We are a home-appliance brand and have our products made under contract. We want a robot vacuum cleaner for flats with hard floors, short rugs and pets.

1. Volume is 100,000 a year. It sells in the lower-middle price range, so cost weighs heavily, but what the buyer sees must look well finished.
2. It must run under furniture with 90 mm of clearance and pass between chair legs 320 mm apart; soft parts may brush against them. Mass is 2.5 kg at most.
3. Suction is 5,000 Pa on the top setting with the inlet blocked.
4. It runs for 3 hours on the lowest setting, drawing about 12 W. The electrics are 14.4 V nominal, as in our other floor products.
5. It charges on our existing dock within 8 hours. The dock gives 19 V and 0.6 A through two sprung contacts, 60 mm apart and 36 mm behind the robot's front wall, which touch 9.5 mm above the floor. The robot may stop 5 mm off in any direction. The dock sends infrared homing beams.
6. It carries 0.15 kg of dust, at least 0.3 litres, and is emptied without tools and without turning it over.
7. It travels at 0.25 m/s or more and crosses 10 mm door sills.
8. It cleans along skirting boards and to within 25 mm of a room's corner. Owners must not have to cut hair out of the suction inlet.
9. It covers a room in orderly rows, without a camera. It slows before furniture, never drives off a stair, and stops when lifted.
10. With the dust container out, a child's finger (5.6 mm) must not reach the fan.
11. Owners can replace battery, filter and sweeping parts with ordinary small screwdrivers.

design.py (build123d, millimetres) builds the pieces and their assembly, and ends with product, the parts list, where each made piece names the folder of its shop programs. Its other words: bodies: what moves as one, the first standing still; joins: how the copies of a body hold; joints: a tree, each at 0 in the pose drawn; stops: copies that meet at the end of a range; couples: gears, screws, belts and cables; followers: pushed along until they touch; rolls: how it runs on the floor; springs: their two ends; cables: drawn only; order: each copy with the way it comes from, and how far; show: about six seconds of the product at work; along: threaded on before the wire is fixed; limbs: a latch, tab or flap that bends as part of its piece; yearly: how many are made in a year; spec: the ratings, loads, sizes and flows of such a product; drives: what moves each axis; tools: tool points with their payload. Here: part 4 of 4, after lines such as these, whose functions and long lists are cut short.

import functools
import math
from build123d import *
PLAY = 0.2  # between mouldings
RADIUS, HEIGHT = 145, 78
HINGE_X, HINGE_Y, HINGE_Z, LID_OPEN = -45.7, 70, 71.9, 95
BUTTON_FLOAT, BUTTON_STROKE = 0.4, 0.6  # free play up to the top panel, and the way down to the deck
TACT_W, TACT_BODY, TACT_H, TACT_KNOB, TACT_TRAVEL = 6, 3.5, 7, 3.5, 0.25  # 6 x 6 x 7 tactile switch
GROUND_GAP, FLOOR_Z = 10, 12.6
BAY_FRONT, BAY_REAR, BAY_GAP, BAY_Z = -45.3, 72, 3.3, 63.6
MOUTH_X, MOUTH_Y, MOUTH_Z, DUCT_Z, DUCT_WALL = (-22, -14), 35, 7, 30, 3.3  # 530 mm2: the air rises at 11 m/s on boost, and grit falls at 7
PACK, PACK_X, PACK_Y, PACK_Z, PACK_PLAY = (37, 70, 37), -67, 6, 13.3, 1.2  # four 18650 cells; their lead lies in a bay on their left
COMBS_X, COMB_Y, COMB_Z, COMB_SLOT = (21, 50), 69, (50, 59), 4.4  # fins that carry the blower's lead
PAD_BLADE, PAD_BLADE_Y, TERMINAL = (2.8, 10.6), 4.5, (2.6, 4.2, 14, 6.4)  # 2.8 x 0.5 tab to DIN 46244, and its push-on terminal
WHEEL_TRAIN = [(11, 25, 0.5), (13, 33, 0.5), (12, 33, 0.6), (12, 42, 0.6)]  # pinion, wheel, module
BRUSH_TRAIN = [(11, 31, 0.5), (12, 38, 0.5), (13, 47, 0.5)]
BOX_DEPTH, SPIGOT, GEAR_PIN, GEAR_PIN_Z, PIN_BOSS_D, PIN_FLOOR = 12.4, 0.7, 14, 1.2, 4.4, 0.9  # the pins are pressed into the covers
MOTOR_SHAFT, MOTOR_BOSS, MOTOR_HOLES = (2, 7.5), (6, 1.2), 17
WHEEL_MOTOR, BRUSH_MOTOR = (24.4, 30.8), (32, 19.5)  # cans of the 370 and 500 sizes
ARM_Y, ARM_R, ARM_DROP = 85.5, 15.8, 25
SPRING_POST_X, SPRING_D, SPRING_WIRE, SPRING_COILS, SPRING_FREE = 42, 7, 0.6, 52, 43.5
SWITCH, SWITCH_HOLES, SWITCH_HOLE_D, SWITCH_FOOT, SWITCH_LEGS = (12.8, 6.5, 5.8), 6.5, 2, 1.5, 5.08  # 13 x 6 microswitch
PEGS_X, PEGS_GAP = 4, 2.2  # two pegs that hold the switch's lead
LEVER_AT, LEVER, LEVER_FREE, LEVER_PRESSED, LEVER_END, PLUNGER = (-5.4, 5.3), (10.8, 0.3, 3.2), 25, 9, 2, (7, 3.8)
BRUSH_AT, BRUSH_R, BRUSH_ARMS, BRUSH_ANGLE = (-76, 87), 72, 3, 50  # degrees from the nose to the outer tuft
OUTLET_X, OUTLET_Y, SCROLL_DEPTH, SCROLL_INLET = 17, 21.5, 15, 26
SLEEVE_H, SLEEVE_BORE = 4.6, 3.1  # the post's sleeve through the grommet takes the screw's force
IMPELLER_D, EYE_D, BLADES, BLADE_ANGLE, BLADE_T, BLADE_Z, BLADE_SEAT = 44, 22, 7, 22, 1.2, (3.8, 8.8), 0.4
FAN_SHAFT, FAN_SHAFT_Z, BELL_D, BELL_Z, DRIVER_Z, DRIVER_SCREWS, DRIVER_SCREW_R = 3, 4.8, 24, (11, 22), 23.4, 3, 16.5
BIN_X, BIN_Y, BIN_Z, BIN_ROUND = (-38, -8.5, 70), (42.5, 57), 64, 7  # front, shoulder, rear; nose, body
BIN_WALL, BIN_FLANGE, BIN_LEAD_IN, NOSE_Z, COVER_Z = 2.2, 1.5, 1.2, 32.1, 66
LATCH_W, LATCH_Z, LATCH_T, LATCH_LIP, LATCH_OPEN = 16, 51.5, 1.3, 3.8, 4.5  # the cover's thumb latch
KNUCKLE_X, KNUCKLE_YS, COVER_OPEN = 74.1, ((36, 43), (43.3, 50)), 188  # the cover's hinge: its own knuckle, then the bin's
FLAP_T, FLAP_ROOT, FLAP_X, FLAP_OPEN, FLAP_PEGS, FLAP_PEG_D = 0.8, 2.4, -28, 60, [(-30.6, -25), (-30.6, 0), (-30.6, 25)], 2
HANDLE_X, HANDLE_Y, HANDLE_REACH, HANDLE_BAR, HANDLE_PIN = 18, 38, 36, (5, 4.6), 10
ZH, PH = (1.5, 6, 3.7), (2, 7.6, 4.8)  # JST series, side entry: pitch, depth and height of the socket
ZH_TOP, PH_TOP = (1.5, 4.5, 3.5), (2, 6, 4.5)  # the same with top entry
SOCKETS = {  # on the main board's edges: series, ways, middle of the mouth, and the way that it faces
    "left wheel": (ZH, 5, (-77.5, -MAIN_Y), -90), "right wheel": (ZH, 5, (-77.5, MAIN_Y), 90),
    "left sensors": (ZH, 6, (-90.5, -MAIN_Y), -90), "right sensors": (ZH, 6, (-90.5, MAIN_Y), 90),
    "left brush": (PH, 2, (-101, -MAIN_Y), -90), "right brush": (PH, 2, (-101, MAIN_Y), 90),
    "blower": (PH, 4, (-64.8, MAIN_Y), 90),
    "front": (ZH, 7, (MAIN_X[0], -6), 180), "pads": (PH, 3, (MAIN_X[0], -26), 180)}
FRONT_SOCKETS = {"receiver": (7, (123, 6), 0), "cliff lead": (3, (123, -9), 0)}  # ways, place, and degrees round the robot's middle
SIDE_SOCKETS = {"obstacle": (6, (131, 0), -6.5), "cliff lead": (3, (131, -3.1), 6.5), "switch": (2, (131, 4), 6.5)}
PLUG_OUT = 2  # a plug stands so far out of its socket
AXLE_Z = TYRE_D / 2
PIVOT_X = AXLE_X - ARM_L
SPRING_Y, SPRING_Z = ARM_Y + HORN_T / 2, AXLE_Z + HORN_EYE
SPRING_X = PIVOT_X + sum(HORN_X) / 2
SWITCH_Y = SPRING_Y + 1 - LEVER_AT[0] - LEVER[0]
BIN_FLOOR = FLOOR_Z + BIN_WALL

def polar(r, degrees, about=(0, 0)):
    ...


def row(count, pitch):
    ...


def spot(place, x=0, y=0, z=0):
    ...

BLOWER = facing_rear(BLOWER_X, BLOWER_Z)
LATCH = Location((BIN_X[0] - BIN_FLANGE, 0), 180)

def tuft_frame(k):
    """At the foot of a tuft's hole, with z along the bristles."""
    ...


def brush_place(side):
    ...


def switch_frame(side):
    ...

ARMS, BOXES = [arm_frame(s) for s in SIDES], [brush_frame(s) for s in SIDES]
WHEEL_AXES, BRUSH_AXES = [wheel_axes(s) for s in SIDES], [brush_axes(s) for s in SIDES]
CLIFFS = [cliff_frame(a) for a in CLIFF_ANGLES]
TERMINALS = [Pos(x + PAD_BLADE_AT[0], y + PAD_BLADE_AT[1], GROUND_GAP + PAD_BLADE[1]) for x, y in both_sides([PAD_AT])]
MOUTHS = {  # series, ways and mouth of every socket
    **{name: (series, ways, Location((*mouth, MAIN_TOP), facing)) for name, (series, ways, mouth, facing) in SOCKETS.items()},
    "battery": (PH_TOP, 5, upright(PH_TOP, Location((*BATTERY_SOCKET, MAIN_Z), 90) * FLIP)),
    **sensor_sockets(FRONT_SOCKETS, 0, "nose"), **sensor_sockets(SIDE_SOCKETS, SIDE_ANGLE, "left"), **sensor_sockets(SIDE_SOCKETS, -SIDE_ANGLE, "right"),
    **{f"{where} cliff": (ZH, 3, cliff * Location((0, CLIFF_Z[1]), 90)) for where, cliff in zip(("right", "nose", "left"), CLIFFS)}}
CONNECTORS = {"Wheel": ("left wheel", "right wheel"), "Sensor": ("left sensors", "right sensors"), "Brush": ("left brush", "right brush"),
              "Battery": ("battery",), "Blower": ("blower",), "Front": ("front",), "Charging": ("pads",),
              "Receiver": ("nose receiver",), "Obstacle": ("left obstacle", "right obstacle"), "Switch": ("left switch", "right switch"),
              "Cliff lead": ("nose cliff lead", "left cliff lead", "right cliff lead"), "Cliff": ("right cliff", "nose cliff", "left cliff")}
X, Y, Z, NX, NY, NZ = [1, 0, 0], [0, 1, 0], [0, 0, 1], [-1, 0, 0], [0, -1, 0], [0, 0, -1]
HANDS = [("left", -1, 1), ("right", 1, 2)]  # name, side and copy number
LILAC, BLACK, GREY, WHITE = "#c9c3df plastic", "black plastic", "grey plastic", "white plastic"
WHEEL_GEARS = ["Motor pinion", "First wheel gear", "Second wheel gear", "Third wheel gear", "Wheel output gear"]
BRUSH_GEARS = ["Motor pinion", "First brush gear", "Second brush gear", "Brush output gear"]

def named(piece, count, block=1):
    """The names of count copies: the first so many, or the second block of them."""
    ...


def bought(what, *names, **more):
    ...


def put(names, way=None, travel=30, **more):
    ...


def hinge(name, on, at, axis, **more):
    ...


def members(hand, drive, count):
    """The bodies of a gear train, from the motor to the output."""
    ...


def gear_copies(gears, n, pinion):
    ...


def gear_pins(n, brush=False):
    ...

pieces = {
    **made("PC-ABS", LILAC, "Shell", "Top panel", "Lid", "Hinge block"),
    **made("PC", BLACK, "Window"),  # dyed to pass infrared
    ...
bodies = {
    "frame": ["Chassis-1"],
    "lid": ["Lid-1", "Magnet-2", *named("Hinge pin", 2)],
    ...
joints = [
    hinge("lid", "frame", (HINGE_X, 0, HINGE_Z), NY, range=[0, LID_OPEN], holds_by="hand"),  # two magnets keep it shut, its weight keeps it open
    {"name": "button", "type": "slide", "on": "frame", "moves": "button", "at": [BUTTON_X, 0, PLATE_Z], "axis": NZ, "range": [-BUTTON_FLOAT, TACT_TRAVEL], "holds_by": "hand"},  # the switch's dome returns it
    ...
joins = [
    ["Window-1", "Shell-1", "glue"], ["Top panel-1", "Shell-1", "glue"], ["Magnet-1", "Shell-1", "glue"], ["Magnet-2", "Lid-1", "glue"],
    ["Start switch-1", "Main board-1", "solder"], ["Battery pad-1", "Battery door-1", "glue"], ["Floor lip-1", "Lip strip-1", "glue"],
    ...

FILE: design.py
stops = [{"joint": "lid", "at": 0, "between": ["Lid-1", "Shell-1"]},
         # the open lid wedges between the top panel's edge and the heel ledge, which spares its hinges
         {"joint": "lid", "at": LID_OPEN, "between": ["Lid-1", "Top panel-1"]}, {"joint": "lid", "at": LID_OPEN, "between": ["Lid-1", "Shell-1"]},
         {"joint": "button", "at": -BUTTON_FLOAT, "between": ["Button-1", "Top panel-1"]}, {"joint": "bin", "at": 0, "between": ["Dust bin-1", "Chassis-1"]},
         {"joint": "bin cover", "at": COVER_OPEN, "between": ["Bin cover-1", "Dust bin-1"]}]
followers = [{"joint": "switch plunger", "between": ["Start switch plunger-1", "Button-1"], "toward": -1}]
drives = [{"joint": "impeller", "by": ["Blower motor stator-1", "Blower motor rotor-1"], "rated": 0.006, "peak": 0.012, "speed": 38000 * 6}]
couples, springs, wheel_steps, brush_steps, hub_steps = [], [], [], [], []

for hand, side, n in HANDS:
    title, out, inward = hand.capitalize(), [0, side, 0], [0, -side, 0]
    case, housing, cover = f"{title} arm case-1", f"{title} wheel housing-1", f"Arm cover-{n}"
    box, plate = f"{title} brush case-1", f"{title} brush plate-1"
    arm, lever = f"{hand} arm", f"{hand} drop switch"
    wheel_copies, brush_copies = gear_copies(WHEEL_GEARS, n, n), gear_copies(BRUSH_GEARS, n, n + 2)
    wheel_motor = [f"Wheel motor-{n}", f"Wheel encoder-{n}", f"Wheel motor shaft-{n}"]
    tufts = named("Bristle tuft", BRUSH_ARMS, n)

    bodies[arm] = [case, cover, *wheel_motor[:2], f"Pivot pin-{n}", f"Inner wheel bush-{n}", f"Outer wheel bush-{n}", *named("Arm screw", 3, n), *named("Motor screw", 2, n), *gear_pins(n)]
    bodies[lever] = [f"Drop switch lever-{n}"]
    joints += [hinge(arm, "frame", (PIVOT_X, side * (ARM_Y + BOX_DEPTH / 2), AXLE_Z), Y, range=[0, ARM_DROP], lifted=True, holds_by="load"),
               hinge(lever, "frame", spot(switch_frame(side), *LEVER_AT), [0, 0, side], range=[LEVER_END - LEVER_FREE, 0])]
    stops += [{"joint": arm, "at": at, "between": [case, housing]} for at in (0, ARM_DROP)]
    followers.append({"joint": lever, "between": [f"Drop switch lever-{n}", case], "toward": 1})
    springs.append({"copy": f"Wheel spring-{n}", "from": [arm, [SPRING_X, side * SPRING_Y, SPRING_Z]], "to": ["frame", [SPRING_POST_X, side * SPRING_Y, SPRING_Z]]})

    for drive, train, gears, axes, carrier, axis in (("wheel", WHEEL_TRAIN, wheel_copies, WHEEL_AXES[n - 1], arm, NY), ("brush", BRUSH_TRAIN, brush_copies, BRUSH_AXES[n - 1], "frame", [0, 0, side])):
        names = members(hand, drive, len(train))
        for name, gear, place in zip(names, gears, axes):
            bodies[name] = [gear]
            joints.append(hinge(name, carrier, spot(place, z=BOX_DEPTH / 2), axis))
        couples += [{"follows": names[k], "drive": names[k + 1], "ratio": -wheel / pinion, "between": gears[k:k + 2]} for k, (pinion, wheel, _) in enumerate(train)][::-1]
    bodies[f"{hand} wheel rotor"].append(wheel_motor[2])
    bodies[f"{hand} wheel"] += [f"Wheel hub-{n}", f"Tyre-{n}", f"Wheel screw-{n}"]
    bodies[f"{hand} brush rotor"].append(f"Brush motor shaft-{n}")
    bodies[f"{hand} brush"] += [f"Brush hub-{n}", f"Brush screw-{n}", *tufts]
    # wheel: 3 mN m at 4900 rpm, 10 at the current limit, through 55.5 : 1 at 72%; brush: 1.2 mN m at 4900 rpm, 6 at the cut-off, through 32.3 : 1 at 78%
    drives += [{"joint": f"{hand} wheel", "by": [wheel_motor[0], wheel_motor[2]], "rated": 0.12, "peak": 0.4, "speed": 88 * 6},
               {"joint": f"{hand} brush", "by": [f"Brush motor-{n}", f"Brush motor shaft-{n}"], "rated": 0.03, "peak": 0.15, "speed": 150 * 6}]

    pressed = [(f"Hinge pin-{n}", "Lid-1"), (f"Handle pin-{n}", "Bin handle-1"), (f"Pivot pin-{n}", cover), (f"Outer wheel bush-{n}", cover), (f"Inner wheel bush-{n}", case),
               (f"Lower brush bush-{n}", plate), (f"Upper brush bush-{n}", box), (f"Cover pin-{n}", "Dust bin-1"),
               *[(pin, cover) for pin in gear_pins(n)], *[(pin, plate) for pin in gear_pins(n, brush=True)]]
    bonded = [(wheel_copies[0], wheel_motor[2]), (brush_copies[0], f"Brush motor shaft-{n}"), *[(tuft, f"Brush hub-{n}") for tuft in tufts]]
    joins += [[a, b, "press"] for a, b in pressed] + [[a, b, "glue"] for a, b in bonded]
    joins += [[f"Tyre-{n}", f"Wheel hub-{n}", "overmould"], [f"Charging pad-{n}", "Chassis-1", "stake"], [f"Pad terminal-{n}", f"Charging pad-{n}", "clamp"], [f"Felt washer-{n}", plate, "glue"]]

    wheel_steps += [
        {"group": f"{hand} wheel arm", "steps": [
            put(cover), put(f"Pivot pin-{n}", out), put([f"Outer wheel bush-{n}", *gear_pins(n)], inward),
            put([wheel_copies[2], wheel_copies[4]], inward), put([wheel_copies[1], wheel_copies[3]], inward),
            {"group": f"{hand} arm case", "steps": [put(case), put(wheel_motor, inward, 50), put(named("Motor screw", 2, n), out), put([wheel_copies[0], f"Inner wheel bush-{n}"], out)]},
            put(f"@{hand} arm case", inward), put(named("Arm screw", 3, n), out),
            {"group": f"{hand} tyred wheel", "steps": [put(f"Wheel hub-{n}"), put(f"Tyre-{n}", in_place="poured")]},  # injected over the hub
            put(f"@{hand} tyred wheel", out), put(f"Wheel screw-{n}", out)]},
        put(f"@{hand} wheel arm", Z, 80), put(housing, Z, 50), put(named("Housing screw", 3, n), Z, 50),
        put([f"Drop switch-{n}", f"Drop switch lever-{n}"], Z), put(f"Switch screw-{n}", Z), put(f"Wheel spring-{n}", Z)]
    brush_steps += [
        {"group": f"{hand} brush drive", "steps": [
            put(plate), put(f"Felt washer-{n}", NZ), put([f"Lower brush bush-{n}", *gear_pins(n, brush=True)], Z), put(brush_copies[2], Z), put([brush_copies[1], brush_copies[3]], Z),
            {"group": f"{hand} brush case", "steps": [
                put(box), put([f"Brush motor-{n}", f"Brush motor shaft-{n}"], Z), put(named("Motor screw", 2, n + 2), NZ), put([brush_copies[0], f"Upper brush bush-{n}"], NZ)]},
            put(f"@{hand} brush case", Z), put(named("Plate screw", 2, n), NZ)]},
        put(f"@{hand} brush drive", Z, 70), put(named("Gearbox screw", 3, n), Z, 50)]
    hub_steps += [
        {"group": f"{hand} side brush", "steps": [put(f"Brush hub-{n}"), *[put(tuft, list(Plane(brush_place(side) * tuft_frame(k)).z_dir), 15) for k, tuft in enumerate(tufts)]]},
        put(f"@{hand} side brush", NZ), put(f"Brush screw-{n}", NZ)]

sockets, plugs = {}, {}
for use, names in CONNECTORS.items():
    series, ways, _ = MOUTHS[names[0]]
    what = f"JST {'PH' if series in (PH, PH_TOP) else 'ZH'} {ways}-way {'side' if series in (PH, ZH) else 'top'}-entry socket with keyed plug"
    pieces |= bought(what, f"{use} socket", f"{use} plug", material="pa6", finish=WHITE, grams=round(0.1 * ways, 1))
    for n, name in enumerate(names, 1):
        sockets[name], plugs[name] = f"{use} socket-{n}", put(f"{use} plug-{n}", [round(v, 4) for v in Plane(MOUTHS[name][2]).x_dir], 50 if name == "battery" else 8)
joins += [[sockets[name], "Main board-1", "solder"] for name in (*SOCKETS, "battery")]

cliff_steps, sensor_steps = [], []
for n, (name, place) in enumerate(zip(CONNECTORS["Cliff"], CLIFFS), 1):
    board, outward = f"Cliff sensor board-{n}", Plane(place).z_dir
    joins.append([sockets[name], board, "solder"])
    cliff_steps += [
        {"group": f"{name} sensor", "steps": [put(board), put([sockets[name], f"Cliff sensor holder-{n}"], list(outward)), put(f"Cliff board screw-{n}", list(-outward))]},
        put(f"@{name} sensor", Z, 60), put(f"Cliff holder screw-{n}", Z, 60), plugs[name]]
for where, board, table in (("nose", "Front sensor board-1", FRONT_SOCKETS), ("left", "Obstacle sensor board-1", SIDE_SOCKETS), ("right", "Obstacle sensor board-2", SIDE_SOCKETS)):
    on_board = [sockets[f"{where} {name}"] for name in table]
    joins += [[socket, board, "solder"] for socket in on_board]
    sensor_steps += [{"group": f"{where} sensor board", "steps": [put(board), put(on_board, Z)]}, put(f"@{where} sensor board", Z)]

blower_motor = ["Blower motor driver-1", "Blower motor stator-1", "Blower motor rotor-1", *named("Blower bearing outer ring", 2), *named("Blower bearing inner ring", 2)]

order = [
    put("Chassis-1"), put(named("Charging pad", 2), NZ),
    {"group": "floor lip", "steps": [put("Lip strip-1"), put("Floor lip-1", NX)]}, put("@floor lip", NZ), put(named("Lip screw", 2), NZ),
    put(named("Pad terminal", 2), Z, 60), put(["Inlet seal-1", "Air seal-1"], Z, 60),
    {"group": "caster", "steps": [put("Caster fork-1"), put("Caster stem-1", Z), put("Caster roller-1", NZ), put("Caster pin-1", Y, 35)]},
    put("@caster", NZ, 40), put("Caster clip-1", NX, 10),
    *cliff_steps, *wheel_steps, *brush_steps,
    {"group": "blower", "steps": [
        put("Scroll cover-1"), put(blower_motor, X), put(named("Driver screw", 3), X),
        {"group": "impeller", "steps": [put("Impeller-1"), put("Impeller shroud-1", NX)]},
        put("@impeller", NX),  # an anvil backs the shaft through the driver board; then the rotor is balanced to G6.3, by trimming the impeller's rim and the shroud's eye
        put("Blower scroll-1", NX), put("Air seal-2", NX), put(named("Blower grommet", 2), Z, 40)]},
    put("@blower", path=[[0, 0, SLEEVE_H + 1], [2, 0, 0], [0, 0, 70]]), put(named("Blower washer", 2), Z, 50), put(named("Blower screw", 2), Z, 50),
    put("Sensor carrier-1", Z, 40), put(named("Carrier screw", 4), Z, 40), *sensor_steps, put(named("Sensor board screw", 6), Z),
    {"group": "main board", "steps": [put("Main board-1"), put([sockets[name] for name in SOCKETS], Z), put(sockets["battery"], NZ), put(["Start switch-1", "Start switch plunger-1"], Z)]},
    put("@main board", Z), put(named("Board screw", 4), Z), *[step for name, step in plugs.items() if name not in ("battery", *CONNECTORS["Cliff"])],
    {"group": "bin", "steps": [
        put("Dust bin-1"), put("Inlet flap-1", Z, 40),
        {"group": "filter", "steps": [put("Filter frame-1"), put("Filter mesh-1", X), put("Filter foam-1", X), put("Pleated filter-1", X), put("Filter seal-1", NZ, 60)]},
        put("@filter", Z, 60),
        {"group": "bin cover", "steps": [put("Bin cover-1"), put("Cover seal-1", NZ), put("Bin handle-1", Z), put("Handle pin-1", NY, 40), put("Handle pin-2", Y, 40)]},
        put("@bin cover", Z), put("Cover pin-1", NY), put("Cover pin-2", Y)]},
    {"group": "shell", "steps": [
        put("Shell-1"), put(["Magnet-1", "Button-1"], Z), put("Top panel-1", Z),
        {"group": "lid", "steps": [put("Lid-1"), put(["Magnet-2", *named("Hinge block", 2)], NZ), put("Hinge pin-1", NY, 70), put("Hinge pin-2", Y, 70)]},
        put("@lid", Z), put(named("Hinge screw", 4), NZ, 60),
        put("Window-1", NZ, 60)]},
    put("@bin", Z, 70), put("@shell", Z, 70), put(named("Shell screw", 6), NZ, 70),
    plugs["battery"], put("Battery-1", NZ, 50),
    {"group": "battery door", "steps": [put("Battery door-1"), put("Battery pad-1", Z)]}, put("@battery door", NZ), put(named("Door screw", 2), NZ), *hub_steps,
]


def wire_ends(plug, ways):
    """Where the wires of these ways leave a plug, and the direction in which they do."""
    (pitch, _, high), count, frame = MOUTHS[plug]
    return [spot(frame, PLUG_OUT, (way - (count + 1) / 2) * pitch, high / 2) for way in ways], Plane(frame).x_dir


def loom(plug, wires, between, ends, way_in, d=0.9, last="frame"):
    """A twisted bundle: wires gives the colour on each way of the plug, ends the place where each arrives."""
    starts, way_out = wire_ends(plug, wires)
    middle = [sum(map(Vector, starts), Vector()) / len(starts), *map(Vector, between), sum(map(Vector, ends), Vector()) / len(ends)]
    stations, side = [], Plane(MOUTHS[plug][2]).y_dir
    for a, b, c in zip(middle, middle[1:], middle[2:]):
        ahead = ((c - b).normalized() + (b - a).normalized()).normalized()
        side = side - ahead * side.dot(ahead)
        stations.append(Plane(b, x_dir=side, z_dir=ahead))
    count, bundle = len(wires), []
    r = d / 2 / math.sin(math.pi / count) if count > 1 else 0
    for k, (colour, start, end) in enumerate(zip(wires.values(), starts, ends)):
        through = [["frame", list(at.from_local_coords(polar(r, 180 + (k * 360 + j * 120) / count))), list(at.z_dir)] for j, at in enumerate(stations)]
        bundle.append({"d": d, "finish": f"{colour} rubber", "through": [["frame", list(start), list(way_out)], *through, [last, list(end), list(way_in)]]})
    return bundle


def lead(plug, far_plug, colours, between):
    """A bundle with a plug at each end, way to way."""
    wires = dict(enumerate(colours, 1))
    ends, way_out = wire_ends(far_plug, wires)
    return loom(plug, wires, between, ends, -way_out)


def rim(r, degrees, z):
    return *polar(r, 180 + degrees), z


def over(plug, inward, high):
    """A place above a plug on a sensor board, and so far toward the robot's middle."""
    x, y, z = spot(MOUTHS[plug][2], PLUG_OUT, 0, ZH_TOP[2] / 2)
    return *polar(math.hypot(x, y) - inward, math.degrees(math.atan2(y, x))), z + high


# Rails and leads; every crimp takes one wire
#   14.4 V: battery pack (protected, with thermistor), 5-way PH plug with two contacts a pole, 4 A fuse; 2.7 A on boost, 3.9 A if all stall, 0.85 A on the lowest setting
#   power switch: a MOSFET between the pack and all loads; the button or the dock closes it, and the controller holds it
#   19 V, 0.6 A: from the dock through the two pads and the 3-way plug to the charger, which gives 0.5 A up to 16.8 V, watches the thermistor and needs no controller
#   3.3 V, 0.8 A: step-down converter on the main board, for controller, gyroscope, radio, encoders and infrared sensors
#   wheel motors, 0.6 A at the limit: one DRV8870 each, pulsed down to 12 V; the 5-way lead carries motor +, motor -, 3.3 V, ground and the Hall signal
#   brush motors, cut off at 0.3 A: one low-side MOSFET and shunt each, pulsed down to 12 V; a red and a black wire
#   blower, 2 A: its own driver; the 4-way lead carries 14.4 V, ground, speed command and tachometer
#   side sensors: a 6-way lead to each obstacle board, and from there a 3-way lead to the cliff board and a 2-way one to the drop switch, which opens in the last 3 degrees of drop
#   front sensors: a 7-way lead to the front board, and from there a 3-way lead to the front cliff board
#   stop: the start button, a drop switch, a cliff or a stall makes the controller brake the wheels, each bridge shorting its motor (both inputs high), and shut off brushes and blower; a long press or the watchdog opens the power switch; there are no other brakes
#   cliff sensors are read every 10 ms
CLIFF_WIRES = ("red", "white", "yellow")
terminal_tops = [spot(terminal, z=TERMINAL[2] - TERMINAL[3]) for terminal in TERMINALS]
cables = [
    *loom("battery", {1: "red", 2: "red", 3: "white", 4: "black", 5: "black"}, [(-64.5, -36.5, 38), (-65, -36.5, 25), (-70.5, -36.5, 18.5), (-76, -37, 25), (-76, -38.5, 37), (-76, -36.5, 42.5)],
          [(-76 + x, PACK_Y - PACK[1] / 2, 44) for x in row(5, 1.4)], Y, 1.3),
    *loom("blower", {1: "red", 2: "black", 3: "blue", 4: "yellow"}, [(-61, 62, 59), (-50, 68, 57), (COMBS_X[0], COMB_Y, 54), (COMBS_X[1], COMB_Y, 52.6), (74, COMB_Y, 51), (95, 58, 49), (103.5, 34, 46.8)],
          [spot(BLOWER, 16, 3 + y, DRIVER_Z + 4) for y in row(4, PH[0])], NY, 1.3),
    *lead("front", "nose receiver", ("red", "black", "white", "green", "blue", "yellow", "orange"), []),
    *lead("nose cliff lead", "nose cliff", CLIFF_WIRES, [(-119.5, 9, 58), (-116.5, 9, 53), (-116.5, 7, 42), (-121, 4, 36.5), (-129, 0.5, 37.8)]),
    *loom("pads", {3: "red"}, [(-122, -30, 58.5), (-119.5, -36, 52), (-118, -35, 40), (-117.4, -28, 35)], terminal_tops[:1], NZ, 1.2),
    *loom("pads", {1: "black"}, [(-123.5, -28, 59), (-120.5, -37.5, 52), (-117, -36.5, 39), (-115, -24, 34), (-116.5, 0, 33), (-116.5, 27, 35)], terminal_tops[1:], NZ, 1.2),
]
for hand, side, n in HANDS:
    def on_side(*points):
        return [(x, side * y, z) for x, y, z in points]

    brush_ways, obstacle, cliff, switch = (1, 2)[::-side], f"{hand} obstacle", f"{hand} cliff lead", f"{hand} switch"
    terminals = [spot(BOXES[n - 1], way * MOTOR_HOLES / 2, 0, -BRUSH_MOTOR[1] - 2) for way in (1, -1)]
    cables += [
        *loom(f"{hand} wheel", {1: "red", 2: "black", 3: "orange", 4: "green", 5: "yellow"}, on_side((-75, 63, 59), (-67, 69, 52), (-59, 64, 41), (-52, 54, 34)),
              [spot(ARMS[n - 1], -10.5, y, -WHEEL_MOTOR[1] - 4.3) for y in row(5, ZH[0])], X, last=f"{hand} arm"),
        *loom(f"{hand} brush", {brush_ways[1]: "red"}, on_side((-100, 66, 61), (-90, 71, 60)), terminals[:1], NZ, 1.2),
        *loom(f"{hand} brush", {brush_ways[0]: "black"}, on_side((-100, 60, 62), (-97, 64, 66), (-94.5, 58.5, 66.5), (-94.2, 55.4, 61)), terminals[1:], NZ, 1.2),
        *lead(f"{hand} sensors", obstacle, ("red", "white", "yellow", "blue", "green", "black"), [*on_side((-89, 63, 62.5)), over(obstacle, 9, 11)]),
        *lead(cliff, f"{hand} cliff", CLIFF_WIRES, [over(cliff, 4, 6), *[rim(r, -side * a, z) for r, a, z in ((129, 60, 59), (123.5, 64.5, 52), (123.5, 65, 41), (127.5, 68, 36.8), (131.5, 71, 37.8))]]),
        *loom(switch, {1: "red", 2: "black"}, [over(switch, 7, 6), *on_side((-62, 93, 58), (-40, 95.5, 56), (-15, 95.3, 55.5), (3, 95, 55), (10.5, 89.5, 54.5), (7, SWITCH_Y + 0.5, 54), (PEGS_X - 2, SWITCH_Y, 54))],
              [spot(switch_frame(side), x, -SWITCH_FOOT - 3.5) for x in (-SWITCH_LEGS, SWITCH_LEGS)], NX),
    ]

product = {
    "name": "Robot vacuum cleaner",
    "yearly": 100000,
    "pieces": pieces,
    "bodies": bodies,
    "joins": joins,
    "joints": joints,
    "stops": stops,
    "couples": couples,
    "followers": followers,
    "springs": springs,
    "limbs": [{"name": "inlet flap", "of": "Inlet flap-1", "box": [[FLAP_X, -BIN_Y[0], -1], [0, BIN_Y[0], 2]], "at": [FLAP_X, 0, NOSE_Z + BIN_WALL + FLAP_T], "axis": NY, "range": [0, FLAP_OPEN]},
              {"name": "bin latch", "of": "Bin cover-1", "box": [[BAY_FRONT, -LATCH_W, NOSE_Z], [BIN_X[0], LATCH_W, COVER_Z - PLAY]], "at": list(spot(LATCH, PLAY + LATCH_T / 2, 0, COVER_Z)), "axis": Y, "range": [0, LATCH_OPEN]}],
    "drives": drives,
    "cables": cables,
    "order": order,
    "rolls": {"along": NX, "wheels": [["left wheel", "Tyre-1"], ["right wheel", "Tyre-2"], ["caster roller", "Caster roller-1"]]},
    "tools": [{"on": "Dust bin-1", "at": [HANDLE_X, 0, BIN_FLOOR], "payload_kg": 0.15}],
    "show": [
        {"move": {"button": TACT_TRAVEL}, "seconds": 0.2}, {"move": {"button": 0, "inlet flap": FLAP_OPEN}, "seconds": 0.2},
        {"move": {"roll": 400, "left brush": 1800, "right brush": 1800, "impeller": 7200}, "seconds": 2.6, "steady": True},
        {"move": {"inlet flap": 0, "lid": LID_OPEN}, "seconds": 1}, {"move": {"bin handle": 90}, "seconds": 0.5}, {"move": {"bin": 70}, "seconds": 1.2},
    ],
    "spec": {"grams": 2000, "size": [None, None, HEIGHT], "volts": 14.4, "watts": 12, "run_hours": 3,
             "flows": [{"of": "air", "bar": 0.05, "in": [sum(MOUTH_X) / 2, 0, GROUND_GAP], "out": list(spot(BLOWER, OUTLET_X + 7, OUTLET_Y - 2, SCROLL_DEPTH / 2)),
                        "open": {"inlet flap": FLAP_OPEN}, "bore": BLADE_Z[1] - BLADE_Z[0]}]},
}
